We mould plastics in quantity in our own toolroom and presses, and we want a finished product to fill them. Owners of small and above-ground pools want a cordless robot that cleans the pool floor without a hose or a cable.

1. It cleans the floor of pools up to 8 x 4 m and 3 m deep, with slopes to 15 degrees.
2. It runs for 2 hours on a charge, travels at 16 m/min on the level and draws 8 m³/h through its filter.
3. It turns back by itself at a wall, frees itself if it comes to a stand anywhere, and does not keep to one line.
4. It keeps back grit of 0.2 mm and holds 0.5 kg of wet debris. The owner empties it without tools.
5. It stores in a space 400 x 400 mm and 300 mm high, with everything that sticks out, and weighs no more than 4 kg dry.
6. One person lifts it out full of water, a pull of 120 N, and it drains by itself.
7. The electrics are sealed to IP68 at 3 m. With the filter out, a child's finger must not reach fast-turning parts through the intake (ISO 13857).
8. It charges from our present charger: 25.2 V, 1.2 A, with a 5.5 x 2.1 mm barrel plug.
9. It lives in chlorinated water and summer sun.
10. We plan 100,000 a year. This is a lower-middle priced product, so cost counts in every choice.
11. We have no two-colour or unscrewing tools. Assembly is by hand with power screwdrivers. Electronics and metal parts are bought in or made outside.

The designer's answer:

**One motor for suction and travel**

I start with the forces. At 16 m/min, or 0.27 m/s, a face of 0.30 x 0.15 m with a drag coefficient of 1 meets ½ x 1000 x 0.045 x 0.27² = 1.6 N. Taking 2.25 kg/s of still water aboard costs another 2.25 x 0.27 = 0.6 N. So 2.2 N keeps it moving on the level.

Driven wheels are the obvious choice. But a robot that is easy to lift weighs little under water. I aim for about 5 N, and with a friction of 0.3 on wet liner the wheels could push only 1.5 N. They would need more ballast, a geared motor and more shaft seals. The pump has to move 8 m³/h anyway. Sent out through an outlet of about 20 cm², that water leaves at 2.25 / 2.0 = 1.1 m/s and pushes with 2.25 x 1.1 = 2.5 N. The jet therefore drives the robot, and all its wheels run free.

The charger fixes six lithium cells in series, or 22.2 V. With 3.5 Ah cells the pack holds 78 Wh. A brushed motor gives 0.07 N m at 2,700 rpm, which is 0.07 x 283 = 20 W at the shaft. It is wound to do so at 18 V, where the pack is empty, and the controller throttles it above that. A 24 V motor would slow down on this pack and draw only 8.1 x 22.2 / 24 = 7.5 m³/h at 22.2 V. Lifting 2.25 l/s by an estimated 4 kPa takes 9 W. The impeller is 59 mm across and sits directly on the shaft. Its 27 mm pitch gives 27 x 45 = 1.2 m/s, against the 0.8 m/s that the flow needs round its hub. The motor's own bearings carry it.

**Turning the jet round**

The jet must leave at either end. Two pumps would do it, with a second 225 g motor and a second pair of seals. A servo on a valve also needs a sealed shaft. I use the swirl that the impeller leaves in the water. A drum with one port turns round the pump's axis, and twelve vanes in it catch up to about 50 mN m, against some 10 mN m of friction. A pawl holds it by one of two stops, 180 degrees apart. When the motor rests for 2 s the stop unloads, the pawl drops clear, and the restart turns the drum half a turn. A back stop keeps the drum in place while the coasting water swirls backwards. The port spans 170 degrees, so half way round it feeds both ducts.

The controller must know when to rest the motor. A timer set for 8 m needs 30 s and wastes half of it on every 4 m crossing. So a paddle on the flank leans in the passing water and rights itself at a wall. Its stainless weight, about 18 g in air and 16 g under water, hangs 52 mm below the pivot and gives 0.016 x 9.8 x 52 = 8 mN m times the sine of the lean. A magnet on the pendulum closes a reed sensor through the housing's wall, so the paddle's shaft needs no seal. The controller also rests the motor if the paddle has not leaned 10 s after a start, and after 60 s in one direction.

For the changing track, the robot rolls on two 86 mm side wheels and a caster at each end. The front caster's index slot starts 3 degrees askew. The jet should rock the robot onto its leading roller, so one way is an arc of 145 / tan 3° = 2.8 m radius or less, and the way back is anything from straight to an arc of 145 / tan 15° = 0.54 m. The inlet's mouth is 124 mm wide, so 2 hours sweep 0.124 x 0.27 x 7,200 = 240 m², over seven times the pool before overlap and rests.

**Air on top, grit below**

The dry housing lies high and two 160 x 40 x 3 mm steel plates lie in the tray, about 0.3 kg together, so the robot stays upright. At 3 m the pressure is 29 kPa, which puts 0.029 x 128 x 168 = 620 N on the lid. Four struts inside carry the lid and the floor against each other. A 2.5 mm cord in a 1.95 mm groove is squeezed 22% under twelve screws. Two lip seals close the shaft. The button's 24 mm crown would take 13 N at depth and press its own 3.5 N key, so a collar leaves only 12 mm of it free, or 3.3 N at the very most. That is just 6% under the key's nominal force, so it is to be tried at depth; a stiffer key or a narrower opening would help.

Water enters through a rubber flap in the tray, rises through a 180 micron screen and a foam pad, and should reach the pump clean once the screen has a gasket. Debris stays in the tray, with about 1 litre of room right under the screen. Two drains are walled up to the clean side, so lifting the robot should not spill the dirt. The owner pulls two side latches and lifts the cover off.

**Making it**

At 100,000 a year every rigid plastic piece is injection moulded, mostly with 2 to 3 mm walls and 1 degree of draft. Slides form the tray's wheel wells and the shell's end windows. Outside pieces in the sun are mainly ASA; the tray and the pump's hood, floor and cage are ABS; sliding pieces are mostly acetal; the battery's housing is flame-retardant PC-ABS. Rubber pieces are press moulded. The ballast is stamped, then zinc plated and powder coated. Motor, pack, shaft seals, socket and screws are bought.

All leads stay in the dry housing and end in plugs. The running current, 33 / 18 = 1.8 A at most, uses contacts rated at 3 A, and the key lead has folds of slack so it can be plugged in under the raised lid.

The power unit is built on its own: seals, motor, pack, board and lid, then pump hood, drum, pawl, pump floor, impeller, guard and cage. It enters the finished shell from below on two tapered pegs and takes four screws. The pendulum and paddle follow. The tray gets its plates, flaps, wheels, casters and filters, and the cover is lowered on. For service the same four screws release the whole power unit once the paddle's pendulum is out.

**Against the brief**

- Pool of 8 x 4 m: the swept area is ample; real coverage is to be tested.
- Slope of 15 degrees: 5 x sin 15° = 1.3 N, against 2.5 N of jet. It climbs on paper, at about 11 m/min. The paddle then leans less and might report a wall, so this is to be tested.
- Two hours: met on paper at the full 33 W with new cells, with 22.2 x 3.5 / 33 = 2.35 h. That lasts until they have aged to 2 / 2.35 = 85% of their capacity; after how many charges is to be asked of their maker. Cells of 2.6 Ah in the same size would give only 57.7 / 33 = 1.75 h. The price is a dearer pack and a longer charge, of at least 3.5 / 1.2 = 2.9 h.
- 16 m/min: 2.5 N of jet against 2.2 N of drag on paper, at any charge, where a 24 V motor would leave 2.1 N at 22.2 V; to be tested, also with a loaded screen. 8 m³/h: 8.1 m³/h on paper without the outlets' bars. That flow has only 1% to spare and rests on an estimated pressure of 4 kPa. The bars take about 0.13 kPa more, which may use up the 1%, and water drawn in through the deck's gaps bypasses the filter, so the flow is to be measured at the inlet. The throttle leaves room for more speed until the pack is nearly empty.
- Turning back: to be tested. An odd rest may fail to turn the drum; the controller then tries again after 10 s. Freeing itself from a stand: not shown yet. The same reversals should do it, which needs trials on steps, drains and corners.
- Varied track: to be tested.
- Grit of 0.2 mm: missed. The 180 micron cloth keeps it back, but the screen's seat has no gasket and the screen can lift 0.2 mm off it. The seat and the tops of the drains' walls need a soft gasket that still seals at that lift, and must be lowered to make room for it. Its section has to be worked out: the seat is only some 2 mm wide round the wheel wells, and the gasket pushes the cover up against its latches. Debris of 0.5 kg: met by volume. Emptying without tools: met.
- Storage space: met, at 345 x 315 mm and about 257 mm high with the paddle upright. Mass: met, at 3.5 kg.
- Lifting at 120 N: taking the handle's loop as a straight beam of 176 mm, 120 x 176 / 4 = 5,300 N mm gives about 14 MPa in its channel, low for ASA. The corners, screws and latches are to be tested. Draining: missed. Hung by the loop, nose down, the robot should lose most of its water, but stood level the tray keeps what lies below the tops of its drains' walls, 32 mm deep. Those walls need low openings covered with the 180 micron cloth. How to make them has to be worked out, as no slide reaches them inside the tray; their clogging is to be tested.
- IP68 at 3 m: to be tested.
- Fingers: met at the intake, where the guard's slots are 4 mm. A small hand could lift an outlet flap, so five fixed bars stand behind each. Their slots are under 11 mm wide, for which ISO 13857 asks 100 mm to the impeller, and it lies at least 111 mm behind them. That way in still needs a probe test, and the bars cost some thrust.
- Charger: met, as 6 x 4.2 = 25.2 V, and the 5.5 x 2.1 mm socket is rated at 3 A against 1.2 A. Chlorine and sun: to be tested. Free chlorine attacks acetal, so its grade has to be chosen for that; the outside pieces of acetal, ABS, PP, PC and PC-ABS need UV-stabilised grades, which the model doesn't name yet.
- Tooling: met, with no two-colour or unscrewing tool. Volume: cavities, press hours and assembly hours for 100,000 a year have still to be worked out. Cost: not costed. The 65 screws are the price of plain tools and hand assembly.

**To do next**

1. Work out the screen's gasket and the drains' low openings; the model that follows doesn't have them yet.
2. Measure thrust, speed and flow with the outlets barred.
3. Release the model for tooling only when both are in it, the measured speed and flow meet the brief, the other open points above are settled and the cost is worked out.

design.py (build123d, millimetres) builds the pieces and their assembly, and ends with product, the parts list, where each made piece names the folder of its shop programs. Its other words: bodies: what moves as one, the first standing still; joins: how the copies of a body hold; joints: a tree, each at 0 in the pose drawn; after: joints that move first; holds_by: the pair that keeps a setting, or hand, or load; stops: copies that meet at the end of a range; followers: pushed along until they touch; rolls: how it runs on the floor; cables: drawn only; order: each copy with the way it comes from, and how far; show: about six seconds of the product at work; comes_out: pulls right out; along: threaded on before the wire is fixed; in_place: wound, tied or threaded where it sits; limbs: a latch, tab or flap that bends as part of its piece; yearly: how many are made in a year; spec: the ratings, loads, sizes and flows of such a product; turn: leaves its place by turning; drives: what moves each axis; tools: tool points with their payload. Part 1 of 4:

FILE: design.py
"""Cordless jet-driven pool floor cleaner. The front is -y; the origin lies on the floor under the wheel axis."""
import math
from functools import cache

from build123d import *


RIGHT, LEFT, REAR, FRONT, UP, DOWN = (1, 0, 0), (-1, 0, 0), (0, 1, 0), (0, -1, 0), (0, 0, 1), (0, 0, -1)
WALL, MID, THIN = 3, 2.5, 2
DRAFT = 1
SLOPE, PIN_SLOPE = math.tan(math.radians(DRAFT)), math.tan(math.radians(0.6))
SHUT_OFF = math.tan(math.radians(4))  # the lean of faces along which a mould's halves shut on each other
PILOT = {2.2: 1.75, 2.9: 2.3, 3.5: 2.8}  # cored holes for thread-forming screws
CLEAR = {2.2: 2.6, 2.9: 3.3, 3.5: 3.9}
BOSS = {2.2: 5, 2.9: 6.2, 3.5: 7.4}

# Outlines in plan: half width, then length and roundness (0 nearly square, 1 an ellipse) at the front and at the rear
RING_ANGLES = (0, 10, 20, 29, 36, 42, 48, 54, 61, 70, 80, 90, 100, 110, 119, 126, 132, 138, 144, 151, 160, 170, 180)
SKIRT_Z, SKIRT = 43, (149.5, 173.5, 0.35, 171.5, 0.59)
SKIRT_TOP_Z, SKIRT_TOP, SKIRT_RISE = 63.5, (148.5, 172.8, 0.35, 170.8, 0.59), 6
FOOT_Z, FOOT = 67.5, (143, 170, 0.3, 167, 0.53)
SHOULDER_Z, SHOULDER = 149, (113, 145, 0.21, 132, 0.36)
CREST_Z, CREST = 154.3, (103, 136, 0.28, 120, 0.44)
SEAT_Z, SEAT = 155.5, (95.5, 131.5, 0.32, 115, 0.47)
# The sculpted flank by angle from the nose: height and stand-out of the ridge, height of the swage line, depth of the scoop between them
SWAGE_Z, SWAGE_OUT, RIDGE_H = 137, 5.5, 10.5
FLANK = ((0, 86, 0, 116, 0), (36, 86, 0, 116, 0), (42, 85, 1, 116, 0.25), (48, 83, 3, 116, 0.7), (54, 83, 3.5, 119, 1), (61, 85, 3, 125, 1), (70, 90, 2.5, 132, 1),
         (80, 99, 2.5, SWAGE_Z, 1), (90, 107, 2.5, SWAGE_Z, 1), (100, 113, 2.5, SWAGE_Z, 1), (119, 119, 3, SWAGE_Z, 0.9), (126, 120, 2.5, SWAGE_Z, 0.6),
         (132, 120, 1.5, SWAGE_Z, 0.25), (138, 120, 0, SWAGE_Z, 0), (180, 120, 0, SWAGE_Z, 0))
LEDGE_Z, LEDGE_R, FOOT_CHAMFER = 150, 1, 0.7  # the deck and its trim stand on it, and their chamfers clear its radius
OPENING = (149, 190, 20)  # width, length and corner of the hole for the power unit
HOLD_DOWN_ANGLES = (50, 68, 112, 130)  # ribs that keep the screen tray down

# Deck and its trim
DECK_RIDGE_Z, DECK_RIDGE = 159, (91, 124, 0.37, 109, 0.5)
DECK_INNER_Z, DECK_INNER, DECK_FALL = 159, (86, 117, 0.43, 103, 0.52), 1.8
DOME = (((77, 106, 0.45, 86, 0.55), 162), ((61, 88, 0.5, 62, 0.6), 164.2), ((40, 68, 0.55, 39, 0.65), 165.2), ((16, 36, 0.7, 17, 0.8), 165.5))
DECK_WALL, TRIM_WALL, TRIM_END_Y, TRIM_SCREW_ANGLES = 2.2, 1.8, -15, (20, 48, 76)  # walls and screws
DECK_SCREWS = ((79.5, -38), (-79.5, -38))  # they hold the deck until the power unit's screws are in
PORT, PORT_Z, CAP_D, CAP_H = (-35, -3), 166, 35, 4.5
PORT_BORE, PORT_TOP_Z, PORT_RING, PORT_RING_Z = 20, 160.3, (17, 1.5), 157.5  # the cap's plug seals in a tower of the lid
PORT_HOLE = 21.8  # the deck's hole clears the stretched ring
SOCKET_FLANGE_D, SOCKET_RING, SOCKET_GLAND = 13.5, (8, 1.5), (11.8, 1.15)  # the charge socket's own seal
BAYONET_Z, BAYONET_R, BAYONET_W, CAP_TURN = 162.4, 13, 6, 90  # its two lugs turn under the deck
BUTTON, BUTTON_D, BUTTON_Z = (0, -3), 24, 167.5
BUTTON_FREE_D = 12  # the part of its crown that the collar leaves free to bend
WINDOW, WINDOW_W, WINDOW_L, WINDOW_Z = (0, -42), 10, 46, 165.6
LAMP_PITCH, LAMPS = 10, 4
MARK_X, MARK_D, MARK_DEPTH = 10.5, 2.5, 0.4  # the dots that the lamps are read by

# Handle: two arms along the shoulders, then a loop through these sections (outer foot, shoulder, crest, inner edge, inner foot)
HANDLE_Z, HANDLE_FRONT_Y, HANDLE_BAY_X, HANDLE_WALL = 138, -21, 70, 3
BAY_WALL, BAY_R = (*SEAT[:3], 113.5, SEAT[4]), 0.8  # the shell's wall stands back from the arms' feet by its radius
HANDLE_ARM_ANGLES = (70, 80, 90, 100, 110, 119, 126)
HANDLE_LOOP = (((100, 112, 136), (91, 107, 149.5), (84, 103, 155), (78, 100, 156), (77, 99.5, 136)),
               ((88, 131, 143), (85, 130, 154), (79, 128, 159), (73, 126, 158.5), (72, 126, 144)),
               ((70, 157, 152), (69, 156, 161.5), (65, 152, 166), (61, 147, 165), (60, 146.5, 153)),
               ((35, 169, 155), (35, 168, 165.5), (34, 162, 169.5), (33, 156.5, 167.5), (33, 155.5, 155.5)),
               ((0, 171, 155), (0, 170, 166), (0, 164, 170), (0, 158, 168), (0, 157, 155.5)))
HANDLE_SCREWS = [(side * x, y) for x, y in ((104, 30), (96, 78)) for side in (1, -1)]
HANDLE_VENT = (111, 18)

# End panels, seen along y: half width, height and corner radius of the top edge, then of the bottom edge
PANEL = {"front": ((87.5, 140.5, 7), (65, 69, 17)), "rear": ((67, 141, 7), (59, 69, 17))}
DISH = {"front": ((81.5, 137.5, 6), (55.5, 80, 12)), "rear": ((61.5, 138.5, 6), (50, 80, 11))}
DISH_Y, DISH_DEPTH, DISH_SLOPE = -160, 9, 0.18
SET_BACK = {"front": 0, "rear": 6}
PANEL_TRIM_TOP_Z, PANEL_REBATE, PANEL_LAP = 129, 1.2, 3.5
FLANGE_DROP = 0.8  # a panel's flange ends under its top strip, so that the mould shuts off at a lean between them
PANEL_HOOKS = {"front": ((78.2, 123), (32, 73.6)), "rear": ((61, 123), (30, 73.6))}  # each trim snaps into its panel with four hooks
TRIM_HOOK_W, TRIM_HOOK_T, TRIM_BARB = 4, 1.4, 0.7
GATE_RELIEF = (5, 0.5)  # width and depth of a pocket in the shell's rebate, under each trim's gate
NOZZLE, NOZZLE_Y, NOZZLE_L, NOZZLE_RIM, NOZZLE_BLEND = ((24.5, 132.5, 8), (43.5, 85.5, 8)), -157.5, 26, 3.5, 2.5
FLAP_Y, FLAP_Z, FLAP_T, FLAP_GAP, FLAP_PIN_D, FLAP_PIN_X, FLAP_SWING = -154.2, 124, 3, 1.2, 3, 26, 70
SLEEVE_Y, EAVE_L = -152.5, 6  # the sleeve's eave laps over the duct's collar, and the pump floor's lip under the nozzle
DUCT_COLLAR, LAP_GAP, DUCT_END_GAP, NOZZLE_UNDER_Z = ((36, 95), (22.5, 129, 4)), 0.3, 1.2, 86.7
OUTLET_BARS_X, OUTLET_BAR = (-24, -12, 0, 12, 24), (1.6, 6)  # thickness and depth; slots under 12 mm need 100 mm to the impeller (ISO 13857)

# Tray
RIM_Z, UPSTAND_Z, FLOOR_Z = SKIRT_Z - WALL, 51, 8
TUB = (((114.5, 135, 0.4, 131, 0.65), FLOOR_Z), ((123.5, 143, 0.4, 139, 0.65), 9.7), ((128.5, 149, 0.4, 145, 0.65), 14.5), ((140, 166, 0.4, 163, 0.68), 47))
GRILLE_X, GRILLE_BACK, CASTER_BAY = (34, 84), ((-135, 10), (-151, RIM_Z)), (52, 80, 22)
FIN, FIN_X, FIN_T, FIN_PITCH, FIN_SET_BACK, FINS = ((-149, 12.3, 2), (-130, 9), (-130, RIM_Z + 1), (-165, RIM_Z + 1), (-155, 30.5, 4)), 39, 3.2, 9.4, 1.1, 5
INLET_Y, INLET_Z, INLET_HOOD, INLET_MOUTH = 3, 19, (138, 46), (124, 22)  # the inlet with its flap and strip
INLET_FLAP, INLET_HINGE_Y, INLET_LIFT = (140, 46, 1.5), 13, 28
STRIP, STRIP_Y, STRIP_Z, STRIP_PITCH, STRIP_SPACER_D = (136, 12, 2), 20, 20.25, 62, 5.4  # it seats on three spacers and squeezes the flap by a sixth
STRIP_SCREWS = [(k * STRIP_PITCH, STRIP_Y) for k in (-1, 0, 1)]
BALLAST, BALLAST_Z, BALLAST_HOLE, BALLAST_SPOTS = (160, 40, 3), 16.5, 8.5, ((0, -48), (0, 54))  # it leaves the robot about 5 N heavy under water
DRAINS, CHIMNEY = ((53, -116.5), (-53, -116.5)), (36, 13, 2.5)  # each drain is walled up to the screen tray, so that only filtered water leaves
DRAIN_FLAP, DRAIN_FLAP_Y, DRAIN_STUDS = (48, 26, 1.5), 4.5, ((-16, 9), (0, 9), (16, 9))
PENNY_WASHER = (4.3, 16, 1.2)
BRUSH_X, BRUSH_L, BRUSH_BACK, TUFT_D, TUFT_PITCH = 95, 36, 4, 1.6, 3  # one on each side of the inlet, under the wheel axis

# Wheels, casters and latches
WHEEL_R, WHEEL_W, WHEEL_X, SPOKES, TREADS = 43, 28, 127, 6, 18
LIP_R, LIP_W, LIP_H = 40.5, 2, 1.6  # the smooth, rounded edge of the wheel's rim
SPOKE = ((7.9, 2.5), (14, 4, 3), (21.5, 0.3, 14), (29, -2, 14), (39.3, -2.2), (39.3, 2.2), (29.5, 2.3, 12), (22.8, 4.4, 12), (14.3, 8.4, 7), (5.4, 6.5))
AXLE_D, AXLE_X, AXLE_L, SPIGOT_D, SPIGOT_L, AXLE_HEAD_D, HUB_CAP_D = 14, 127.5, 22, 10, 11, 20, 23  # under the cap
AXLE_GATE_X = 9.4  # a flat on the head keeps its gate off the cap
WELL_R, WELL_X, ARCH_LIP_R = 45.5, 125.3, 46
WELL_LEDGE = 3  # the screen tray's seat runs on round the wheel wells
ARCH = ((100, 70), (139, 58), (142, 52.5), (147, 52.5), (156, 50.8))  # x and radius of the shell's wheel arch
CASTER_Y, ROLLER_R, DRUM_R, ROLLER_W, ROLLER_PIN_D, PIN_TIP_D, PIN_RECESS, BARB_W = 145, 20, 17.2, 20, 8, 6.6, 1, 4.4
WEB_HOLES, WEB_HOLE_D, WEB_HOLE_R = 4, 6, 10.6
CHEEK_X, CHEEK_T, CHEEK_W, FORK_PLATE_Z, FORK_PLATE_T = 10.5, 3, 24, 46, 3.3
COLLAR_D, COLLAR_Z, STEM_D, STEM_Z, NECK_D, NECK_Z, STEM_HEAD_D = 14, 50, 11, 66, 6.5, 69, 9  # the caster's stem and index pin
INDEX_R, INDEX_D, TOWER_R = 14.5, 3, 20.3
SKEW = {"front": 25, "rear": 15}  # the free index slots
SLOT_START, LOCKED_AT = {"front": 3, "rear": 0}, {"front": 6, "rear": 0}
LATCH_X, LATCH_FACE_X, LATCH_PIVOT, LATCH_FOOT_Y, LATCH_FOOT_T = 149, 157.5, (142, 36.2), 63.6, 3.8
LATCH_LEG, LATCH_SHOULDER, LATCH_HOLLOW, LATCH_WAIST, LATCH_TOP_Z, LATCH_INNER = (79, 43.5), (68.5, 79), (56, 79.8), (44, 86.5), 105, (57, 95.8)
BAND_END = (44.5, 74.6)
CATCH_X, CATCH_Z, CATCH_W, CATCH_T, CATCH_BARB, CATCH_LIFT = 143.3, WHEEL_R + ARCH[2][1], 12, 1.4, 0.85, 6  # the latch's tongue and its groove in the arch
LATCH_PIN_D, LATCH_PIN_L, LATCH_EYE_D, LATCH_SWING = 3, 14, 3.02, 90

# Filters
BASKET, BASKET_Z, GRID_T, MESH_T, PAD_T = (224, 212, 25), 37, 2.5, 0.3, 6
GRID_X, GRID_Y, GRIP_Y, TAB_Y, TAB_H = (-76, -38, 0, 38, 76), (-79, -51, -23, 23, 51, 79), 93, 112, 20
SCREEN_GATE_Y = -166  # a flat on the screen tray's rim keeps its gate off the tray
SCREEN_BAR_H, FOAM_BAR_H = 8, 5

# Paddle, about its pivot and upright: x and height
PIVOT_Z, LEAN, HUB_X, HUB_D, JOURNAL_D = HANDLE_Z, 40, (-131, -106), 15, 12
BLADE_BACK = ((-125, 7.6), (-124, 35), (-120, 58), (-118.5, 74), (-120, 91), (-122.5, 106))
BLADE_CROWN = ((-120.5, 115), (-113, 118.5), (-99, 116.5), (-83, 110.5), (-71, 101), (-66, 89), (-67.5, 75))
BLADE_CHIN, CHIN_R = ((-75, 57.5), (-104, 45), (-107.5, 35), (-108, 7.6)), 8
BLADE_RIBS = ((((-112.5, 107), (-109, 80), (-109.5, 55)), ((-85, 65), (-79.5, 90), (-98, 105))), (((-102.5, 98), (-100, 83), (-99.5, 69)), ((-89, 72), (-85.5, 87), (-94, 96))))
BLADE_RIM, BLADE_WEB = ((20, 8), (120, 4)), ((20, 4), (120, 2))  # height and thickness where their taper starts and ends
TONGUE_X, TONGUE_T = (-124, -109), 5

# Reversal. The swirl turns the diverter until one of the guard's two stops meets the pawl's finger, and the stop's draw keeps the finger out while the pump runs.
# At a wall the pendulum rights the paddle, its magnet closes the reed sensor and the controller rests the motor for 2 s: the unloaded pawl drops inward, clear of the stop.
# The coasting water swirls backwards meanwhile; a back stop, behind which the draw has pushed the finger, keeps the ramp from sliding back under it.
PENDULUM_X, SQUARE, SQUARE_L = -91.2, 8, 5.3
WEIGHT_R, WEIGHT = 52, (8.2, 16, 15)
MAGNET, MAGNET_R, MAGNET_X, REED, REED_AT = (6, 10), 35, -63.5, (4, 25), (-57.5, 0, 100)
PAWL_AT, PAWL_T, PAWL_AXLE_D, PAWL_AXLE_Y, PAWL_DROP = (57, 0, 93.2), 3.5, 4, 20.7, 24
PAWL = ((-5, 3.5, 3), (-2.4, -21, 0.5), (4, -21, 0.5), (4, -8.5, 3), (42, -8.5, 2), (42, -2.25, 2), (4, -2.25, 1), (4, 3.5, 3))  # x and z from its axle, while it holds
PAWL_VANE, PAWL_VANE_AT, PAWL_BRIDGE_X, PAWL_POST_Z = (32, 40), (40, -5.4), 69.5, 76.8
FINGER_R, FINGER_D, FINGER_Z, STOP_DRAW, STOP_L = 57.5, 4, 65.3, 30, 18
STOP_ENDS = (-7, 2.5)  # along its face, from where the finger bears
BACK_STOP = ((-0.8, 3.5), (2.1, 4.3), (1.4, 8.5), (-0.2, 8.5))  # x and y from the finger
BACK_STOP_PAD = (16, 15, 2, -5.3, 3)  # the plate under it: width, length, radius, and its middle from the finger
RAMP_R, RAMP_DWELL, RAMP_BEND_R, RAMP_BEND = 52.3, (9.5, 14), 26, 75

# Dry housing and what it holds
BOX, BOX_Y, BOX_Z, BOX_RIM_Z, BOX_FLANGE = (128, 168, 12), -12, 126, 147, 4
LID_SCREWS = [(side * 70.5, y) for y in (-78, -30, 18, 58) for side in (1, -1)] + [(side * 26, y) for y in (-102.5, 78.5) for side in (1, -1)]
LOBE_D, LOBE_BLEND, LID_BOSS_Z, TIE_L = BOSS[2.9] + 0.6, 2, 137, 8  # the lobes for the lid's screws, on both flanges, and the bosses under them
UNIT_SCREWS = [(side * 79, y) for y in (-54, 38) for side in (1, -1)]
UNIT_PEGS, UNIT_PEG_D, UNIT_PEG_L = ((79, -62), (-79, 46)), 4, 9  # tapered pegs under the shell's ledge lead the unit in
EAR, EAR_X, EAR_HOLE, PEG_FLOAT = (21, 12), 73.5, 3.6, 0.8  # the second peg lies in a slot, which takes up the two mouldings' shrinkage
LID_Z, SPINE, SPINE_Y, SPINE_Z = 154.5, (40, 108, 5), -19, 160.5
FLOOR_RIBS_Y, LID_RIBS_Y = (-78, -56, 56), (-66, -46, -26, 24)
REAR_STRUT, REAR_STRUT_AT, STRUT_Z = (MID, 8), (30, 19.5), LID_Z - WALL - 0.1
CORD_D, GROOVE_W, GROOVE_H = 2.5, 3, 1.95
MOTOR_D, MOTOR_L, MOTOR_Z, MOTOR_BOSS_D, MOTOR_BOSS_H, MOTOR_SHAFT_D, MOTOR_SCREW_X, MOTOR_TAG_X = 35.8, 57, 90, 13, 4, 5, 12.5, 12
MOTOR_FLOOR, SEAL_W, NOSE_Z, NOSE_R, WELL_BORE_R = 3, 4, 76.5, 8.5, MOTOR_D / 2 + 0.4
SCREW_RING, SCREW_GLAND = (3, 1), (5.5, 0.75)  # an O-ring under each motor screw's flange seals on its shank
SHAFT_END_D, SHAFT_FLAT, SHAFT_TIP_Z, SHIM = 4, 0.5, 61.3, (4.1, 8, 0.5)
CELL_D, CELL_L, CELLS, PACK_Y = 18.6, 67, 6, -57
PACK_PAD, PACK_PADS = (30, 44, 6), ((-37, -64), (37, -64))
PROBES, PROBE_D, PROBE_L, PROBE_Z = ((50, -8), (50, 8)), 3, 12, 122
MAIN_BOARD, MAIN_BOARD_Y, MAIN_BOARD_Z, BOARD_T, BOARD_R, BOARD_HOLE = (104, 42), 45.5, 134, 1.6, 3, 2.4
MAIN_BOARD_HOLES = [(x, y) for x in (-48, 48) for y in (-17, 17)]
# Series, poles and place on the main board. Only the two sensors share a plug, and both have signal and ground on the same poles.
SOCKETS = {"pack": ("XH", 3, -36, -16), "charger": ("XH", 2, -24, -16), "motor": ("XH", 4, 24, -16), "probes": ("PH", 2, 36, -16), "paddle": ("PH", 2, -36, 16), "keys": ("XH", 7, 0, 16)}
SOCKET_PITCH = 2.5
SERIES = {"XH": (SOCKET_PITCH, 4.9, 5.8, 7, 9.8), "PH": (2, 3.9, 4.5, 6, 8)}  # JST: pitch, width beyond the poles, depth, height of the header and with its plug
KEY_BOARD, KEY_BOARD_Z, KEY_LEAD_Y = (33, 100), 153, 46
KEY_BOARD_HOLES = [(x, y) for x in (-12.5, 12.5) for y in (-40, 0, 32)]
SWITCH_H, SWITCH_GAP = 5, 0.3
DESICCANT, DESICCANT_Y = (40, 25, 3.5), 48

# Pump
DUCT_Z, DUCT_TOP_Z, DUCT_HALF = 91, 123, (32, 18.5)
DUCT_END_Y = NOZZLE_Y + NOZZLE_L + THIN + DUCT_END_GAP
DUCT_ENDS = (DUCT_END_Y, -DUCT_END_Y - SET_BACK["rear"])
LIP_Z = NOZZLE_UNDER_Z - LAP_GAP
LIP_LEAN = SHUT_OFF * (DUCT_Z - LIP_Z)
CHAMBER_R, DRUM_PLAY, PORT_ANGLE = 41, 0.6, 170  # half way round, the port feeds both ducts
THROAT_R, THROAT_Z, THROAT_T, HOOK_Z = 31, 60, 2.3, 65.3
VANES, VANE_T, VANE_Z, RING_Z, RING_FLOAT, SILL_Z = 12, 1.6, 77.5, 83.4, 0.5, DUCT_Z + 0.8
HOOD_SCREWS, HOOD_TOWER_Z = [(x, y) for x in (-45, 45) for y in (-42, 42)], 117
HOOD_LOBES, FLOOR_BOSS_H = [(x, y) for x in (-39, 39) for y in (-36.5, 36.5)], 9.5
FLOOR_SCREWS = [(side * x, y) for x, y in ((38.5, -116), (47.5, -12), (47.5, 12), (38.5, 110)) for side in (1, -1)]
PROP_R, PROP_Z, PROP_H, PROP_HUB_R, PROP_PITCH, PROP_BLADES, PROP_SPAN, PROP_T = 29.5, 67, 8, 9, 27, 4, 70, 1.8
GUARD_Z, GUARD_PLATE_Z, GUARD_TOP_Z, GUARD_BARS, GUARD_HOOKS, HOOK_W = THROAT_Z - MID, 64.5, 70.5, 18, (70, 190, 310), 7
GUARD_GAP, GUARD_RING_W, GUARD_RINGS = 4, 1.2, 4  # no slot passes a child's finger (ISO 13857)
CAGE_ANGLE, CAGE_LEG_R, CAGE_PEG_R, CAGE_SCREW_R, CAGE_LEG_W, CAGE_PEG_D = 53, 63.5, 68.5, 76.5, 11, 3
CAGE_ANGLES = (CAGE_ANGLE, 180 - CAGE_ANGLE, 180 + CAGE_ANGLE, -CAGE_ANGLE)
CAGE_Z, CAGE_HUB_Z, CAGE_ARM_Z, CAGE_LEG_Z, PIVOT_D = 53, 56.7, 60.5, BASKET_Z + GRID_T + MESH_T + PAD_T + FOAM_BAR_H + 0.2, 4
CAGE_LEAN = SHUT_OFF * (DUCT_Z - MID - CAGE_ARM_Z)


def trapezoid(rows):
    (top_x, top_z, top_r), (low_x, low_z, low_r) = rows
    return [(-low_x, low_z, low_r), (low_x, low_z, low_r), (top_x, top_z, top_r), (-top_x, top_z, top_r)]


def rectangle(width, length, radius=0, x=0, y=0):
    return [(x + u * width / 2, y + v * length / 2, radius) for u, v in ((-1, -1), (1, -1), (1, 1), (-1, 1))]


def outline(corners, grow=0.0):
    """The wire round corners (x, y and perhaps a radius), which run anticlockwise, moved outward by grow."""
    points, ends, edges = [Vector(*c[:2]) for c in corners], [], []
    for k, p in enumerate(points):
        a, b = (p - points[k - 1]).normalized(), (points[(k + 1) % len(points)] - p).normalized()
        p = p + Vector(a.Y + b.Y, -a.X - b.X) * (grow / (1 + a.dot(b)))
        if len(corners[k]) < 3 or not corners[k][2]:
            ends.append((p, p))
            continue
        radius, half = max(corners[k][2] + math.copysign(1, a.cross(b).Z) * grow, 0.5), math.acos(a.dot(b)) / 2
        ends.append((p - a * (radius * math.tan(half)), p + b * (radius * math.tan(half))))
        edges.append(Edge.make_three_point_arc(ends[-1][0], p + (b - a).normalized() * (radius / math.cos(half) - radius), ends[-1][1]))
    return Wire([Edge.make_line(ends[k - 1][1], ends[k][0]) for k in range(len(ends))] + edges)


def prism(corners, root, tip, grow=0.0, slope=SLOPE, plane=Plane.XY):
    """A drafted block over an outline, from root to tip along the plane's normal; it narrows toward the tip."""
    return Solid.make_loft([plane.offset(root) * outline(corners, grow), plane.offset(tip) * outline(corners, grow - slope * abs(tip - root))], ruled=True)


def along_y(corners, root, tip, grow=0.0, slope=SLOPE):
    return prism(corners, -root, -tip, grow, slope, Plane.XZ)


def along_x(corners, root, tip, grow=0.0, slope=SLOPE):
    return prism(corners, root, tip, grow, slope, Plane.YZ)


def rod(start, end, d, slope=0.0):
    """A cylinder, or with a slope a cone that is d across at its end and thicker at its start."""
    way = Vector(end) - Vector(start)
    plane = Plane(start, z_dir=way)
    return Solid.make_cone(d / 2 + slope * way.length, d / 2, way.length, plane) if slope else Solid.make_cylinder(d / 2, way.length, plane)


def block(x, y, z):
    return Solid.make_box(x[1] - x[0], y[1] - y[0], z[1] - z[0], Plane((x[0], y[0], z[0])))


def posts(spots, root, tip, d):
    return [rod((x, y, root), (x, y, tip), d, SLOPE) for x, y in spots]


def holes(spots, z0, z1, d):
    add([rod((x, y, z0), (x, y, z1), d) for x, y in spots], mode=Mode.SUBTRACT)


def pilots(spots, mouth, floor, screw):
    """Cored holes, with draft, for thread-forming screws of that size."""
    add([rod((x, y, mouth), (x, y, floor), PILOT[screw] - PIN_SLOPE * abs(floor - mouth), PIN_SLOPE) for x, y in spots], mode=Mode.SUBTRACT)


def section(points, plane=Plane.XZ):
    with BuildSketch(plane) as sketch:
        Polygon(*points, align=None)
    return sketch.sketch


def both_sides(*shapes):
    return [copy for shape in shapes for copy in (shape, shape.mirror(Plane.YZ))]


def either_side(*spots):
    return [Vector(side * x, y, z) for x, y, z in spots for side in (1, -1)]


def nearest(shape, spots):
    """The edges of a shape that pass nearest these spots."""
    def edge_at(spot):
        around = [edge for edge in shape.edges() if (edge @ 0.5 - Vector(spot)).length < edge.length + 2 * WALL]
        return min(around, key=lambda edge: edge.distance_to(spot))

    return list(dict.fromkeys(edge_at(spot) for spot in spots))


def blend(piece, radius, spots):
    fillet(nearest(piece, spots), radius)


def rounded(solid, level, radius):
    """The solid with the edges of its lowest (0) or highest (-1) face rounded."""
    return solid.fillet(radius, solid.faces().sort_by(Axis.Z)[level].edges())


def polar(radius, angle):
    return radius * math.cos(math.radians(angle)), radius * math.sin(math.radians(angle))


def between(table, at):
    a, b = next((a, b) for a, b in zip(table, table[1:]) if at <= b[0])
    return [u + (v - u) * (at - a[0]) / (b[0] - a[0]) for u, v in zip(a[1:], b[1:])]


def plan(shape, z, angle, inset=0.0):
    """The point of an outline in plan at an angle from the nose, on the +x side."""
    s, c = math.sin(math.radians(angle)), math.cos(math.radians(angle))
    length, roundness = shape[1:3] if c > 0 else shape[3:5]
    r = roundness + (1 - roundness) * (s ** 8 + c ** 8) ** -0.125
    point = Vector(shape[0] * r * s, -length * r * c, z)
    return point - outward(shape, angle) * inset if inset else point


def outward(shape, angle):
    along = plan(shape, 0, angle + 0.1) - plan(shape, 0, angle - 0.1)
    return Vector(along.Y, -along.X, 0).normalized()


def ring(points):
    """A closed curve through one point at each of the ring angles, and its mirror image."""
    first, last = (points[1] - points[0]).length / RING_ANGLES[1], (points[-1] - points[-2]).length / RING_ANGLES[1]
    return Wire([Edge.make_spline([Vector(side * p.X, p.Y, p.Z) for p in points], [Vector(side * first, 0, 0), Vector(-side * last, 0, 0)], parameters=list(RING_ANGLES), scale=False) for side in (1, -1)])


def inside_of(profile, out, inset):
    """A profile, which runs up the outside and then inward, moved into the piece by inset."""
    ways = [Vector((b - a).dot(out), b.Z - a.Z).normalized() for a, b in zip(profile, profile[1:])]
    mitres = [Vector(-a.Y - b.Y, a.X + b.X) * (inset / (1 + a.dot(b))) for a, b in zip([ways[0], *ways], [*ways, ways[-1]])]
    return [p + out * m.X + Vector(0, 0, m.Y) for p, m in zip(profile, mitres)]


def hull(profile, smooth=(0, 0), closed=False):
    """The solid that profile(angle) sweeps round the plan: creased at each of its points, but smooth between the two that smooth names."""
    rings = [ring(points) for points in zip(*(profile(angle) for angle in RING_ANGLES))]
    faces = [] if closed else [Face(rings[0]), Face(rings[-1])]
    rings, k = rings + rings[:closed], 0
    while k < len(rings) - 1:
        end = max(smooth[1] * (k == smooth[0]), k + 1)
        faces += Shell.make_loft(rings[k:end + 1], ruled=end == k + 1).faces()
        k = end
    return Solid(Shell(faces)).fix()


def band(shape, *levels):
    """A solid over an outline in plan, through levels of (z, inset)."""
    return hull(lambda angle: [plan(shape, z, angle, inset) for z, inset in levels])


def wall_point(angle, z, out=0.0):
    foot, shoulder = plan(FOOT, FOOT_Z, angle), plan(SHOULDER, SHOULDER_Z, angle)
    return foot + (shoulder - foot) * ((z - FOOT_Z) / (SHOULDER_Z - FOOT_Z)) + outward(FOOT, angle) * out


def shell_profile(angle):
    ridge_z, ridge_out, swage_z, scoop = between(FLANK, angle)
    rise, out = SKIRT_RISE * math.sin(math.radians(angle)) ** 6, outward(FOOT, angle)
    ridge, swage = wall_point(angle, ridge_z, ridge_out), wall_point(angle, swage_z, SWAGE_OUT * scoop)
    knee = ridge + (swage - ridge) * (0.5 - 0.25 * scoop)
    knee += out * (scoop * ((swage - knee).dot(out) + 0.06 * (swage.Z - knee.Z)))
    dish = [ridge * (1 - u) ** 2 + knee * (2 * u * (1 - u)) + swage * u ** 2 for u in (1 / 3, 2 / 3)]
    return [plan(SKIRT, SKIRT_Z, angle), plan(SKIRT_TOP, SKIRT_TOP_Z + rise, angle), wall_point(angle, FOOT_Z + 1.3 * rise), wall_point(angle, ridge_z - RIDGE_H), ridge, *dish, swage,
            plan(SHOULDER, SHOULDER_Z, angle), plan(CREST, CREST_Z, angle), plan(SEAT, SEAT_Z + 0.4, angle, 3)]


def flanks(inset):
    def profile(angle):
        points = inside_of(shell_profile(angle), outward(FOOT, angle), inset)
        points[0].Z, points[-1].Z = SKIRT_Z - 3, SEAT_Z + 0.4 - inset
        points[-2] += (points[-3] - points[-2]).normalized() * (2 * inset / WALL)  # room for a radius under the crest
        return points

    return hull(profile, (4, 7))


def shell_form(inset):
    """All that lies within the shell's outside, less inset."""
    corners = [(x - inset * (k > 0), r - inset, WALL / 2 * (k == (1 if inset else 2))) for k, (x, r) in enumerate(ARCH[:-1])]  # a radius in the hollow corner of each side
    arch = Solid.revolve(Plane.XZ * Face(outline([(ARCH[0][0], 0), *corners, (ARCH[-1][0] + 1, ARCH[-1][1] - inset), (ARCH[-1][0] + 1, 0)])), 360, Axis.X)
    arch = arch.rotate(Axis.X, 180).translate((0, 0, WHEEL_R)) & prism(rectangle(2 * ARCH[-1][0] + 1, 200), SKIRT_Z - 2, 130, -inset)
    bay = prism([(HANDLE_BAY_X, HANDLE_FRONT_Y - 0.2), (140, HANDLE_FRONT_Y - 0.2), (140, 160), (HANDLE_BAY_X, 160)], HANDLE_Z - inset, 165, inset, -SLOPE)
    bay -= band(BAY_WALL, (HANDLE_Z - 4, 0.6 + inset), (166, 1.4 + inset))
    if not inset:
        bay = bay.fillet(BAY_R, nearest(bay, [plan(BAY_WALL, HANDLE_Z, 83), plan(BAY_WALL, HANDLE_Z, 110), (HANDLE_BAY_X, 140, HANDLE_Z)]))
    trough = [rod((-140, 0, PIVOT_Z), (HUB_X[1] + 0.5 + inset, 0, PIVOT_Z), 22 + 2 * inset) & prism(rectangle(60, 40, 0, HUB_X[1] - 29.5), PIVOT_Z + 0.5, 120, inset),
              rod((HUB_X[1], 0, PIVOT_Z), (PENDULUM_X - 0.8, 0, PIVOT_Z), JOURNAL_D + 0.4 + 2 * inset) & block((-140, -80), (-20, 20), (120, PIVOT_Z + 0.5))]
    seat = band(SEAT, (LEDGE_Z - inset, -inset), (165, -inset - 0.3))
    body = flanks(inset) - (seat if inset else rounded(seat, 0, LEDGE_R))
    if inset == WALL:  # radii inside the skirt's step, the shoulder and the crest
        creases = inside_of(shell_profile(60), outward(FOOT, 60), WALL)
        body = body.fillet(WALL / 2, nearest(body, either_side(creases[1], creases[-3], plan(SEAT, CREST_Z - WALL, 60, -WALL))))
    return body.fuse(*both_sides(arch)).cut(*both_sides(bay)).cut(*trough)


def shaft_slot():
    """Open to the top, with leaning sides and end: the mould's halves shut along them."""
    radius, top, end = JOURNAL_D / 2 + 0.2, LEDGE_Z + 2, PENDULUM_X + SQUARE_L + 1
    half = [(radius, PIVOT_Z), (radius + SHUT_OFF * (top - PIVOT_Z), top)]
    slot = along_x(half + [(-y, z) for y, z in half[::-1]], -100, end, slope=0).fuse(rod((-100, 0, PIVOT_Z), (end, 0, PIVOT_Z), 2 * radius))
    return slot & prism(rectangle(40, 40, 0, end - 20.1), top, PIVOT_Z - JOURNAL_D, slope=SHUT_OFF)


def wall_line(angle, inset):
    low, high = wall_point(angle, 45), wall_point(angle, 165)
    return [p - outward(FOOT, angle) * (inset * math.hypot(1, (high - low).dot(outward(FOOT, angle)) / (high.Z - low.Z))) for p in (low, high)]


@cache
def end_wall(end, inset):
    """All that lies behind the sloping wall at that end, less inset, turned to face -y."""
    wall = hull(lambda angle: wall_line(angle, inset))
    return wall.rotate(Axis.Z, 180 * (end == "rear"))


def wall_y(end, x, z):
    """Where the wall at that end lies, turned to face -y."""
    points = [wall_point(angle if end == "front" else 180 - angle, z) for angle in range(61)]
    return -abs(between([(abs(p.X), p.Y) for p in points], abs(x))[0])


def panel_hooks(end):
    """Where the barbs of a trim's hooks bear on its panel."""
    return [Vector(side * x, round(wall_y(end, x, z)) + 10, z) for x, z in PANEL_HOOKS[end] for side in (1, -1)]


def hook_way(p, grow, beyond=0.0):
    """The way for a hook to the point where its barb bears, with room above for it to spring."""
    return along_y(rectangle(TRIM_HOOK_W + 0.4, TRIM_HOOK_T + TRIM_BARB + 0.2, 0, p.X, p.Z + TRIM_BARB / 2 + 0.05), p.Y - 14, p.Y + beyond, grow + 14 * SLOPE)


def panel_tube(end, grow):
    return along_y(trapezoid(PANEL[end]), -220, -112, grow, 0)


def dish(end, grow):
    y = DISH_Y + SET_BACK[end]
    return along_y(trapezoid(DISH[end]), y - 15, y + 42, grow + 15 * DISH_SLOPE, DISH_SLOPE)


def panel_window(end):
    """The hole and the rebate for a panel, turned to face -y."""
    above = block((-100, 100), (-230, -100), (PANEL_TRIM_TOP_Z - 0.2, 150))
    through = panel_tube(end, -PANEL_LAP).fuse(panel_tube(end, 0.2) & above, *(hook_way(p, TRIM_BARB + 0.1, 2) for p in panel_hooks(end)))
    relief = along_y(rectangle(GATE_RELIEF[0], 2 * (GATE_RELIEF[1] + 0.2), 0.6, 0, PANEL[end][1][1]), -220, -112, slope=0)
    return (through - end_wall(end, 6)).fuse(panel_tube(end, 0.2).fuse(relief) - end_wall(end, PANEL_REBATE))


def trim_screws():
    spots = [(plan(SEAT, 0, angle) + plan(DECK_INNER, 0, angle)) / 2 for angle in TRIM_SCREW_ANGLES]
    return [(side * round(p.X - 0.4), round(p.Y + 0.4)) for p in spots for side in (1, -1)]


def catch_seat():
    """The groove for the latch's barb and, beyond a ridge, its lead-in."""
    top, floor = CATCH_Z + 0.2, CATCH_Z - CATCH_BARB - 0.2
    groove = [(CATCH_X - 1, top), (CATCH_X + 0.4, floor), (CATCH_X + 1.7, floor), (CATCH_X + 2.9, top)]
    lead_in = [(CATCH_X + 2.95, top), (CATCH_X + 5.2, floor - 0.4), (ARCH[-1][0] + 2, floor - 2), (ARCH[-1][0] + 2, top)]
    return [along_y(corners, -CATCH_W, CATCH_W, slope=0) for corners in (groove, lead_in)]


def make_shell():
    with BuildPart() as shell:
        add(shell_form(0))
        add(shell_form(WALL), mode=Mode.SUBTRACT)
        split(bisect_by=Plane.XY.offset(SKIRT_Z))
        in_wall = flanks(WALL / 2)
        for angle in HOLD_DOWN_ANGLES:
            rib = Plane(plan(SKIRT, 0, angle), x_dir=outward(SKIRT, angle), z_dir=(0, 0, 1)) * prism(rectangle(11, 1.2, 0, -4.5), UPSTAND_Z + 0.2, 105, slope=-PIN_SLOPE)
            add(both_sides(rib & in_wall))
        add([rod((-170, 0, WHEEL_R), (-150, 0, WHEEL_R), 2 * ARCH_LIP_R), rod((170, 0, WHEEL_R), (150, 0, WHEEL_R), 2 * ARCH_LIP_R)], mode=Mode.SUBTRACT)  # lips of the wheel arches
        add(both_sides(*catch_seat()), mode=Mode.SUBTRACT)
        add([panel_window("front"), panel_window("rear").rotate(Axis.Z, 180)], mode=Mode.SUBTRACT)
        add([prism(rectangle(*OPENING, 0, BOX_Y), LEDGE_Z + 1, LEDGE_Z - 4), shaft_slot()], mode=Mode.SUBTRACT)
        seat = BOX_RIM_Z - WALL
        add(posts(UNIT_PEGS, LEDGE_Z - 1, seat, UNIT_PEG_D) + [rod((x, y, seat), (x, y, BOX_RIM_Z - UNIT_PEG_L), UNIT_PEG_D / 2, UNIT_PEG_D / 4 / (UNIT_PEG_L - WALL)) for x, y in UNIT_PEGS])
        holes([*UNIT_SCREWS, *DECK_SCREWS], LEDGE_Z - 3, LEDGE_Z + 1, CLEAR[2.9])
        holes(trim_screws(), LEDGE_Z - 3, LEDGE_Z + 1, CLEAR[2.2])
        holes(HANDLE_SCREWS, HANDLE_Z - 3, HANDLE_Z + 1, CLEAR[3.5])
        # Radii under the handle's bays, through which the robot is lifted, and behind the arches' lips
        blend(shell, WALL / 2, either_side(*(plan(BAY_WALL, LEDGE_Z - WALL, angle, WALL + 1) for angle in (83, 110))))
        swages = [inside_of(shell_profile(angle), outward(FOOT, angle), WALL)[-4] for angle in (83, 119)]
        blend(shell, WALL / 2, either_side(*((p.X, p.Y, HANDLE_Z - WALL) for p in swages)))
        blend(shell, 1, either_side((ARCH[-1][0] - WALL, 0, WHEEL_R + ARCH[-1][1] - MID)))
        blend(shell, WALL / 2, either_side(*((ARCH[1][0] - 6.5, y, WHEEL_R + z) for y, z in (polar(ARCH[1][1] + 2, angle) for angle in (50, 105)))))  # a radius where the arches leave the flanks
    return shell.part


def deck_form(inset):
    """All that lies under the deck, less inset."""
    def profile(angle):
        points = [plan(SEAT, LEDGE_Z - 3, angle, 0.3), plan(SEAT, SEAT_Z + 0.3, angle, 0.5), plan(DECK_RIDGE, DECK_RIDGE_Z, angle), plan(DECK_INNER, DECK_INNER_Z - 0.3, angle), *(plan(shape, z, angle) for shape, z in DOME)]
        for point, share in zip(points[2:], (1, 1, 0.8, 0.4)):  # it falls toward the handle
            point.Z -= share * DECK_FALL * min(math.cos(math.radians(angle)), 0) ** 2
        points = inside_of(points, outward(SEAT, angle), inset)
        points[0].Z, points[-1].Z = LEDGE_Z - 3, DOME[-1][1] - inset
        return points

    return hull(profile, (3, 3 + len(DOME)))


def trim_room():
    """What the deck leaves free for its trim."""
    return block((-110, 110), (-140, TRIM_END_Y + 0.2), (140, 170)) - band(DECK_INNER, (139, 0.5), (171, 1.1))


def make_deck():
    with BuildPart() as deck:
        add(deck_form(0))
        split(bisect_by=Plane.XY.offset(LEDGE_Z))
        chamfer(deck.edges().group_by(Axis.Z)[0], FOOT_CHAMFER)
        add(deck_form(DECK_WALL), mode=Mode.SUBTRACT)
        add(Compound(posts([*UNIT_SCREWS, *DECK_SCREWS], 163, LEDGE_Z, BOSS[2.9])) & deck_form(DECK_WALL / 2))
        add(trim_room(), mode=Mode.SUBTRACT)
        pilots([*UNIT_SCREWS, *DECK_SCREWS], LEDGE_Z, LEDGE_Z + 8, 2.9)
        add(posts([PORT], BAYONET_Z + 1.8, BAYONET_Z, 2 * BAYONET_R + 3))
        with BuildSketch(Plane((*PORT, BAYONET_Z))):  # stops for the cap's lugs
            with Locations(*((way * (BAYONET_R + BAYONET_W / 2 + 0.15), way * (BAYONET_R + BAYONET_W / 2 + 0.15)) for way in (1, -1))):
                Rectangle(2 * BAYONET_R, 2 * BAYONET_R)
            Circle(BAYONET_R, mode=Mode.INTERSECT)
            Circle(BAYONET_R - 1.6, mode=Mode.SUBTRACT)
        extrude(amount=-1.6)
        with BuildSketch(Plane((*PORT, 155))):
            Rectangle(2 * BAYONET_R + 0.6, BAYONET_W + 0.3)
            Circle(PORT_HOLE / 2)
        extrude(amount=15, mode=Mode.SUBTRACT)
        add(rod((*PORT, PORT_Z), (*PORT, PORT_Z - 1.8), PORT_HOLE - 0.2, 0.6), mode=Mode.SUBTRACT)  # lead-in for the cap's ring
        holes([BUTTON], 155, 170, BUTTON_D + 0.8)
        with BuildSketch(Plane((*WINDOW, 155))):
            SlotOverall(WINDOW_L + 0.8, WINDOW_W + 0.8, rotation=90)
        extrude(amount=15, mode=Mode.SUBTRACT)
        marks = [(MARK_X, WINDOW[1] + (k - (LAMPS - 1) / 2) * LAMP_PITCH) for k in range(LAMPS)]
        add(Compound(posts(marks, WINDOW_Z + 1, WINDOW_Z - 2, MARK_D)) - deck_form(MARK_DEPTH), mode=Mode.SUBTRACT)
    return deck.part


def trim_form(inset):
    """The deck trim's channel, solid and cut off at its rear ends, less inset."""
    def profile(angle):
        points = [plan(SEAT, LEDGE_Z - 3, angle, 0.3), plan(SEAT, SEAT_Z + 0.3, angle, 0.5), plan(DECK_RIDGE, DECK_RIDGE_Z + 0.3, angle), plan(DECK_INNER, DECK_INNER_Z + 0.3, angle, 0.4), plan(DECK_INNER, LEDGE_Z - 3, angle, 0.7)]
        points = inside_of(points, outward(SEAT, angle), inset)
        points[0].Z = points[-1].Z = LEDGE_Z - 3
        return points

    return hull(profile, closed=True) & prism(rectangle(240, 140, 0, 0, TRIM_END_Y - 70), 145, 165, -inset)


def make_deck_trim():
    with BuildPart() as trim:
        add(trim_form(0))
        add(trim_form(TRIM_WALL), mode=Mode.SUBTRACT)
        blend(trim, TRIM_WALL / 2, either_side(plan(DECK_INNER, DECK_INNER_Z - TRIM_WALL, 40, -TRIM_WALL), plan(SEAT, SEAT_Z - 1, 40, TRIM_WALL)))  # radii in its channel
        for angle, spot in zip(TRIM_SCREW_ANGLES, trim_screws()[::2]):
            boss = Plane(spot, x_dir=outward(SEAT, angle), z_dir=UP) * prism(rectangle(7.4, 4.2), 161, LEDGE_Z, 0.2)
            add(both_sides(boss & trim_form(TRIM_WALL / 2)))
        split(bisect_by=Plane.XY.offset(LEDGE_Z))
        chamfer(nearest(trim, either_side(plan(SEAT, LEDGE_Z, 40))), FOOT_CHAMFER)
        pilots(trim_screws(), LEDGE_Z, LEDGE_Z + 7.2, 2.2)
    return trim.part


def handle_sections():
    """From the front of the right arm to the middle of the loop."""
    sections = []
    for angle in HANDLE_ARM_ANGLES:
        swage, shoulder, crest = shell_profile(angle)[-4:-1]
        foot = swage + (swage - shoulder) * ((swage.Z - HANDLE_Z + 2) / (shoulder.Z - swage.Z))
        sections.append([foot, shoulder, crest, plan(SEAT, SEAT_Z, angle, -0.5), plan(SEAT, HANDLE_Z - 2, angle, -0.1)])
    return sections + [[Vector(p) for p in points] for points in HANDLE_LOOP]


def across(points):
    way = points[0] - points[-1]
    return Vector(way.X, way.Y).normalized()


def bar(half):
    """A smooth bar through sections and on through their mirror images."""
    sections = half + [[Vector(-p.X, p.Y, p.Z) for p in points] for points in half[-2::-1]]
    rails = [Edge.make_spline(list(points), parameters=list(range(len(sections)))) for points in zip(*sections)]
    faces = [Face.make_surface_from_curves(a, b) for a, b in zip(rails, rails[1:] + rails[:1])]
    return Solid(Shell(faces + [Face.make_surface(Wire.make_polygon(sections[k])) for k in (0, -1)])).fix()


def handle_form(inset):
    """The handle as a solid bar, less inset."""
    sections = []
    for points in handle_sections():
        moved = inside_of(points, across(points), inset)
        for end, next_one in ((0, 1), (-1, -2)):
            way = moved[end] - moved[next_one]
            moved[end] += way * ((points[end].Z - inset / 2 - moved[end].Z) / way.Z)
        sections.append(moved)
    return bar(sections) & prism(rectangle(300, 240, 0, 0, HANDLE_FRONT_Y + 120), HANDLE_Z - 1, 180, -inset)


def paddle_notch(grow):
    """The vee in the handle's left arm; its faces stop the paddle."""
    side, offset, spread = HUB_D / 2 + 0.5 + grow, (BLADE_RIM[0][1] / 2 + grow) / math.cos(math.radians(LEAN)), math.tan(math.radians(LEAN))
    half = [(side - 0.3, PIVOT_Z - 10), (side, PIVOT_Z + (side - offset) / spread), (offset + 30 * spread, PIVOT_Z + 30)]
    return along_x(half + [(-y, z) for y, z in half[::-1]], -140, -100, slope=0) & prism(rectangle(60, 80, 0, HUB_X[1] - 29.5), PIVOT_Z - 11, PIVOT_Z + 31, grow - 11 * SLOPE, -SLOPE)


def make_handle():
    with BuildPart() as handle:
        add(handle_form(0) - paddle_notch(0))
        channel = handle_form(HANDLE_WALL)
        channel = channel.fillet(HANDLE_WALL / 2, nearest(channel, [Vector(HANDLE_LOOP[-1][3]) + (0, HANDLE_WALL, -HANDLE_WALL)]))  # a radius under the inner edge
        add(channel - paddle_notch(THIN), mode=Mode.SUBTRACT)
        add([post & handle_form(HANDLE_WALL / 2) for post in posts(HANDLE_SCREWS, 160, HANDLE_Z, BOSS[3.5])])
        split(bisect_by=Plane.XY.offset(HANDLE_Z))
        add(rod((HUB_X[1] - 1, 0, PIVOT_Z), (PENDULUM_X, 0, PIVOT_Z), JOURNAL_D + 0.4), mode=Mode.SUBTRACT)  # upper half of the paddle's bearing
        pilots(HANDLE_SCREWS, HANDLE_Z, HANDLE_Z + 11.5, 3.5)
        holes([HANDLE_VENT, (-HANDLE_VENT[0], HANDLE_VENT[1])], HANDLE_Z + 4, 160, 2.5)
    return handle.part


def nozzle(end, grow, front=0.0, back=NOZZLE_L, slope=-0.7 * SLOPE):
    y = NOZZLE_Y + SET_BACK[end]
    return along_y(trapezoid(NOZZLE), y + front, y + back, grow - slope * front, slope)


def pin_channel(y0, y1, grow=0.0):
    return along_y(rectangle(2 * FLAP_PIN_X + 0.6, FLAP_PIN_D + 0.4, 0, 0, FLAP_Z), y0, y1, grow + PIN_SLOPE * (y0 - FLAP_Y), -PIN_SLOPE)


def dish_floor(end):
    """All that lies behind the floor of the dish, with the nozzle's frame blended into it."""
    with BuildPart(mode=Mode.PRIVATE) as floor:
        add(panel_tube(end, 5) & end_wall(end, DISH_DEPTH))
        add(nozzle(end, 0, slope=-2 * SLOPE))
        fillet(floor.edges(Select.NEW), NOZZLE_BLEND)
    return floor.part


def dish_sides(end, grow, depth):
    """Half way up the dish's two sides, grown by so much and so far behind the wall."""
    x, z = ((top + low) / 2 for top, low in list(zip(*DISH[end]))[:2])
    y = wall_y(end, x, z) + depth
    return either_side((x + grow - DISH_SLOPE * (y - DISH_Y - SET_BACK[end]), y, z))

def end_panel(end):
    above, beside, lower = (block((-100, 100), (-230, -100), heights) for heights in ((PANEL_TRIM_TOP_Z, 150), (FOOT_Z + 1.5, PANEL_TRIM_TOP_Z), (FOOT_Z + 1.5, PANEL_TRIM_TOP_Z - FLANGE_DROP)))
    with BuildPart() as panel:
        add(dish(end, THIN) & end_wall(end, THIN - 0.2))
        add((panel_tube(end, 1.5) & lower & end_wall(end, WALL + 0.2)) - end_wall(end, WALL + 0.2 + THIN))  # flange behind the shell's wall
        add((panel_tube(end, -PANEL_LAP - 0.3) & beside & end_wall(end, PANEL_REBATE + 0.1)) - end_wall(end, WALL + 1.6))  # seat for the trim
        add((panel_tube(end, 0) & above & end_wall(end, -0.3)) - end_wall(end, THIN))  # top strip
        add(end_wall(end, DISH_DEPTH + THIN), mode=Mode.SUBTRACT)
        blend(panel, THIN / 2, dish_sides(end, THIN, WALL + THIN + 0.5))  # a radius behind the flange
        add([hook_way(p, 1.6) & end_wall(end, WALL + 1) for p in panel_hooks(end)])
        add(dish(end, 0) - end_wall(end, DISH_DEPTH + 1), mode=Mode.SUBTRACT)
        add((dish_floor(end) & dish(end, 1)) - end_wall(end, DISH_DEPTH + 1.5))
        ribs = along_y(rectangle(2 * FLAP_PIN_X + 0.6, FLAP_PIN_D + 0.4, 0.5, 0, FLAP_Z), NOZZLE_Y, NOZZLE_Y + NOZZLE_L, THIN + 0.2, 0.7 * SLOPE)  # they wall in the pins' channels
        add(nozzle(end, -0.9, slope=0.7 * SLOPE).fuse(ribs.translate((0, SET_BACK[end], 0))) & end_wall(end, DISH_DEPTH + 0.5))
        add([nozzle(end, -NOZZLE_RIM, -1, NOZZLE_L + 1), pin_channel(FLAP_Y - FLAP_PIN_D / 2 - 0.2, NOZZLE_Y + NOZZLE_L + 1).translate((0, SET_BACK[end], 0))], mode=Mode.SUBTRACT)
        add([hook_way(p, 0, 3.5) for p in panel_hooks(end)], mode=Mode.SUBTRACT)
        over_nozzle = block((-NOZZLE[0][0] - 8, NOZZLE[0][0] + 8), (-230, -100), (PANEL_TRIM_TOP_Z - 1.5, 150))
        head = panel.part & over_nozzle  # the floor's radius ends beside this part, whose narrow gap it would fill
        add(over_nozzle, mode=Mode.SUBTRACT)
        blend(panel, THIN / 2, dish_sides(end, 0, DISH_DEPTH + 0.5))  # a radius round the dish's floor
        add(head)
        x, z = ((top + low) / 2 for top, low in list(zip(*NOZZLE))[:2])
        blend(panel, THIN / 2, either_side((x - 1, wall_y(end, x, z) + DISH_DEPTH + THIN + 0.5, z)))  # a radius at the nozzle's root
    return panel.part


def trim_hook():
    """Its barb faces down and bears at the origin."""
    half = TRIM_HOOK_T / 2
    side = [(-14, -half), (0.05, -half), (0.05, -half - TRIM_BARB), (0.6, -half - TRIM_BARB + 0.02), (3, -0.2), (3, half - 0.05), (-14, half + 0.15)]
    return along_x(side, -TRIM_HOOK_W, TRIM_HOOK_W, slope=0) & along_y(rectangle(TRIM_HOOK_W, 8), -15, 4, 0.15, PIN_SLOPE)


def panel_trim(end):
    with BuildPart() as trim:
        add(panel_tube(end, 0) & end_wall(end, -0.6))
        add([end_wall(end, PANEL_REBATE), block((-100, 100), (-230, -100), (PANEL_TRIM_TOP_Z - 0.2, 150))], mode=Mode.SUBTRACT)
        add(dish(end, 0), mode=Mode.SUBTRACT)
        add([trim_hook().translate(p) & end_wall(end, 0.3) for p in panel_hooks(end)])
    return trim.part


def make_front_panel():
    return end_panel("front")


def make_rear_panel():
    return end_panel("rear")


def make_front_trim():
    return panel_trim("front")


def make_rear_trim():
    return panel_trim("rear")


def flap_relief():
    """Where the flap's top edge goes as it opens."""
    return block((1.8 - FLAP_PIN_X, FLAP_PIN_X - 1.8), (NOZZLE_Y, SLEEVE_Y + 2.7), (FLAP_Z - 1.8, 140))


def duct_collar(low):
    """The outline of the collar at a duct's end, from that height up."""
    half = [(DUCT_COLLAR[0][0] + SLOPE * (DUCT_COLLAR[0][1] - low), low), *DUCT_COLLAR]
    return half + [(-x, *rest) for x, *rest in half[::-1]]


def make_outlet_sleeve():
    """The flap's seat, whose two ribs shut the flap's pins in and whose bars keep hands out. Its flange is welded to the nozzle's end, and its eave, open below, leads the duct in."""
    start, back, outside = SLEEVE_Y - NOZZLE_Y, NOZZLE_Y + NOZZLE_L, LAP_GAP + THIN
    with BuildPart() as sleeve:
        add(nozzle("front", -NOZZLE_RIM - 0.1, start))
        add(pin_channel(SLEEVE_Y + 0.1, back, -0.1))
        add(along_y(duct_collar(NOZZLE_UNDER_Z + outside), back, back + THIN + EAVE_L, outside))
        add(along_y(duct_collar(NOZZLE_UNDER_Z - 2), back + THIN + EAVE_L, back + THIN, LAP_GAP + EAVE_L * SLOPE), mode=Mode.SUBTRACT)
        thick, deep = OUTLET_BAR
        bars = [along_y(rectangle(thick, 60, 0, x, FLAP_Z - 15), SLEEVE_Y - 1, SLEEVE_Y + deep, slope=PIN_SLOPE) for x in OUTLET_BARS_X]
        add(nozzle("front", -NOZZLE_RIM - 2.2, 0, NOZZLE_L + THIN + 1).cut(*bars), mode=Mode.SUBTRACT)
        add(flap_relief(), mode=Mode.SUBTRACT)
    return sleeve.part


def make_outlet_flap():
    front = FLAP_Y - FLAP_T / 2
    with BuildPart() as flap:
        add(along_y(trapezoid(NOZZLE), front, front + FLAP_T, -NOZZLE_RIM - FLAP_GAP, 0))
        add(rod((-FLAP_PIN_X, FLAP_Y, FLAP_Z), (FLAP_PIN_X, FLAP_Y, FLAP_Z), FLAP_PIN_D - 0.1))
        with BuildSketch(Plane.XZ.offset(-front)):  # the star and the border in its face
            with BuildLine():
                Polyline((0, 125), (0, 108.5), (3.5, 108.5), (6, 104), (10, 101.5), (31, 94.5))
            trace(line_width=0.8)
            with BuildLine():
                Polyline((0.4, 92.5), (29.5, 92.5), (17, 124))
            trace(line_width=0.8)
            mirror(about=Plane.YZ)
        extrude(amount=-0.4, mode=Mode.SUBTRACT)
    return flap.part


def parallel(sketch, amount, kind=Kind.ARC):
    """A flat shape grown by amount, with plain splines for its curved edges."""
    edges = offset(sketch, amount, kind=kind, mode=Mode.PRIVATE).edges()
    return Face(Wire([Edge.make_spline([edge @ (k / 24) for k in range(25)]) if edge.geom_type == GeomType.OFFSET else edge for edge in edges]))


def blade_wedge(taper):
    (low, root), (high, tip) = taper
    half = [(root / 2, 0), (root / 2, low), (tip / 2, high)]
    return along_x(half + [(-y, z) for y, z in half[::-1]], -140, -50, slope=0)


def blade_sketch(inset):
    """The blade's outline, with its back and chin moved in by inset."""
    back, chin = [(x + inset, z) for x, z in BLADE_BACK], [(x - inset, z + inset * (z > BLADE_BACK[0][1])) for x, z in BLADE_CHIN]
    with BuildSketch(mode=Mode.PRIVATE) as blade:
        with BuildLine():
            Spline(*back)
            Spline(back[-1], *BLADE_CROWN, chin[0])
            Polyline(*chin, back[0])
        make_face()
        fillet(blade.vertices().filter_by_position(Axis.Y, chin[2][1] - 1, chin[0][1] + 1), CHIN_R)
    return blade.sketch


def make_paddle():
    with BuildPart() as paddle:
        loft([Plane.XZ.offset(y) * blade_sketch(abs(y) * SLOPE) for y in (-HUB_D / 2, 0, HUB_D / 2)], ruled=True)
        add(blade_wedge(BLADE_RIM), mode=Mode.INTERSECT)
        with BuildSketch(Plane.XZ, mode=Mode.PRIVATE) as field:
            add(parallel(blade_sketch(0), -2.8))
        with BuildSketch(Plane.XZ, mode=Mode.PRIVATE) as ribs:
            for back, bow in BLADE_RIBS:
                with BuildSketch(mode=Mode.PRIVATE) as letter:
                    with BuildLine():
                        Spline(*back)
                        Line(back[-1], bow[0])
                        Spline(*bow, back[0])
                    make_face()
                add(parallel(letter.sketch, 0.7))
                add(parallel(letter.sketch, -0.7, Kind.INTERSECTION), mode=Mode.SUBTRACT)
        add(extrude(field.sketch, HUB_D, both=True, mode=Mode.PRIVATE) - blade_wedge(BLADE_WEB), mode=Mode.SUBTRACT)
        add(extrude(ribs.sketch, HUB_D, both=True, mode=Mode.PRIVATE) & blade_wedge([(z, thick + 1.8) for z, thick in BLADE_WEB]))
        with BuildSketch(Plane.XZ.shift_origin((sum(TONGUE_X) / 2, 0, 0))):  # a tongue carries the load, and two prongs beside it snap through the hub
            half, low = (TONGUE_X[1] - TONGUE_X[0]) / 2 - 0.05, -HUB_D / 2
            Polygon((0, 8), (0, low + 0.5), (half - 3.8, low + 0.5), (half - 3.6, 6), (half - 1.8, 6), (half - 1.5, low - 2.5), (half - 0.3, low - 2.5), (half + 0.55, low - 0.5), (half + 0.55, low), (half, low), (half, 8), align=None)
            mirror(about=Plane.YZ)
        extrude(amount=TONGUE_T / 2, both=True)
    return paddle.part


def diamond(side):
    return [polar(side / math.sqrt(2), angle) for angle in (0, 90, 180, 270)]


def shaft_bore():
    """The way in for the pendulum's screw."""
    seat, clear = PENDULUM_X + 1, CLEAR[2.9] / 2
    profile = [(HUB_X[0] - 1, 0), (HUB_X[0] - 1, 3.75), (seat, 3.2), (seat, clear + 0.05), (PENDULUM_X + SQUARE_L, clear), (PENDULUM_X + SQUARE_L, 0)]
    return Solid.revolve(section(profile).face(), 360, Axis.X)


def make_paddle_shaft():
    with BuildPart() as shaft:
        revolve(section([(HUB_X[0] - 0.05, 0), (HUB_X[0] + 0.1, HUB_D / 2 - 1.5), (HUB_X[0] + 1.5, HUB_D / 2), (HUB_X[1] - 0.1, HUB_D / 2), (HUB_X[1], JOURNAL_D / 2), (PENDULUM_X - 0.1, JOURNAL_D / 2), (PENDULUM_X + 0.05, 0)]), Axis.X)
        add(along_x(diamond(SQUARE - 0.1), PENDULUM_X - 2, PENDULUM_X + SQUARE_L, slope=0))
        add(shaft_bore(), mode=Mode.SUBTRACT)
        slot = rectangle(TONGUE_X[1] - TONGUE_X[0], TONGUE_T + 0.1, 0, sum(TONGUE_X) / 2)
        add([prism(slot, 0, way * HUB_D, slope=-PIN_SLOPE) for way in (1, -1)], mode=Mode.SUBTRACT)
    return shaft.part
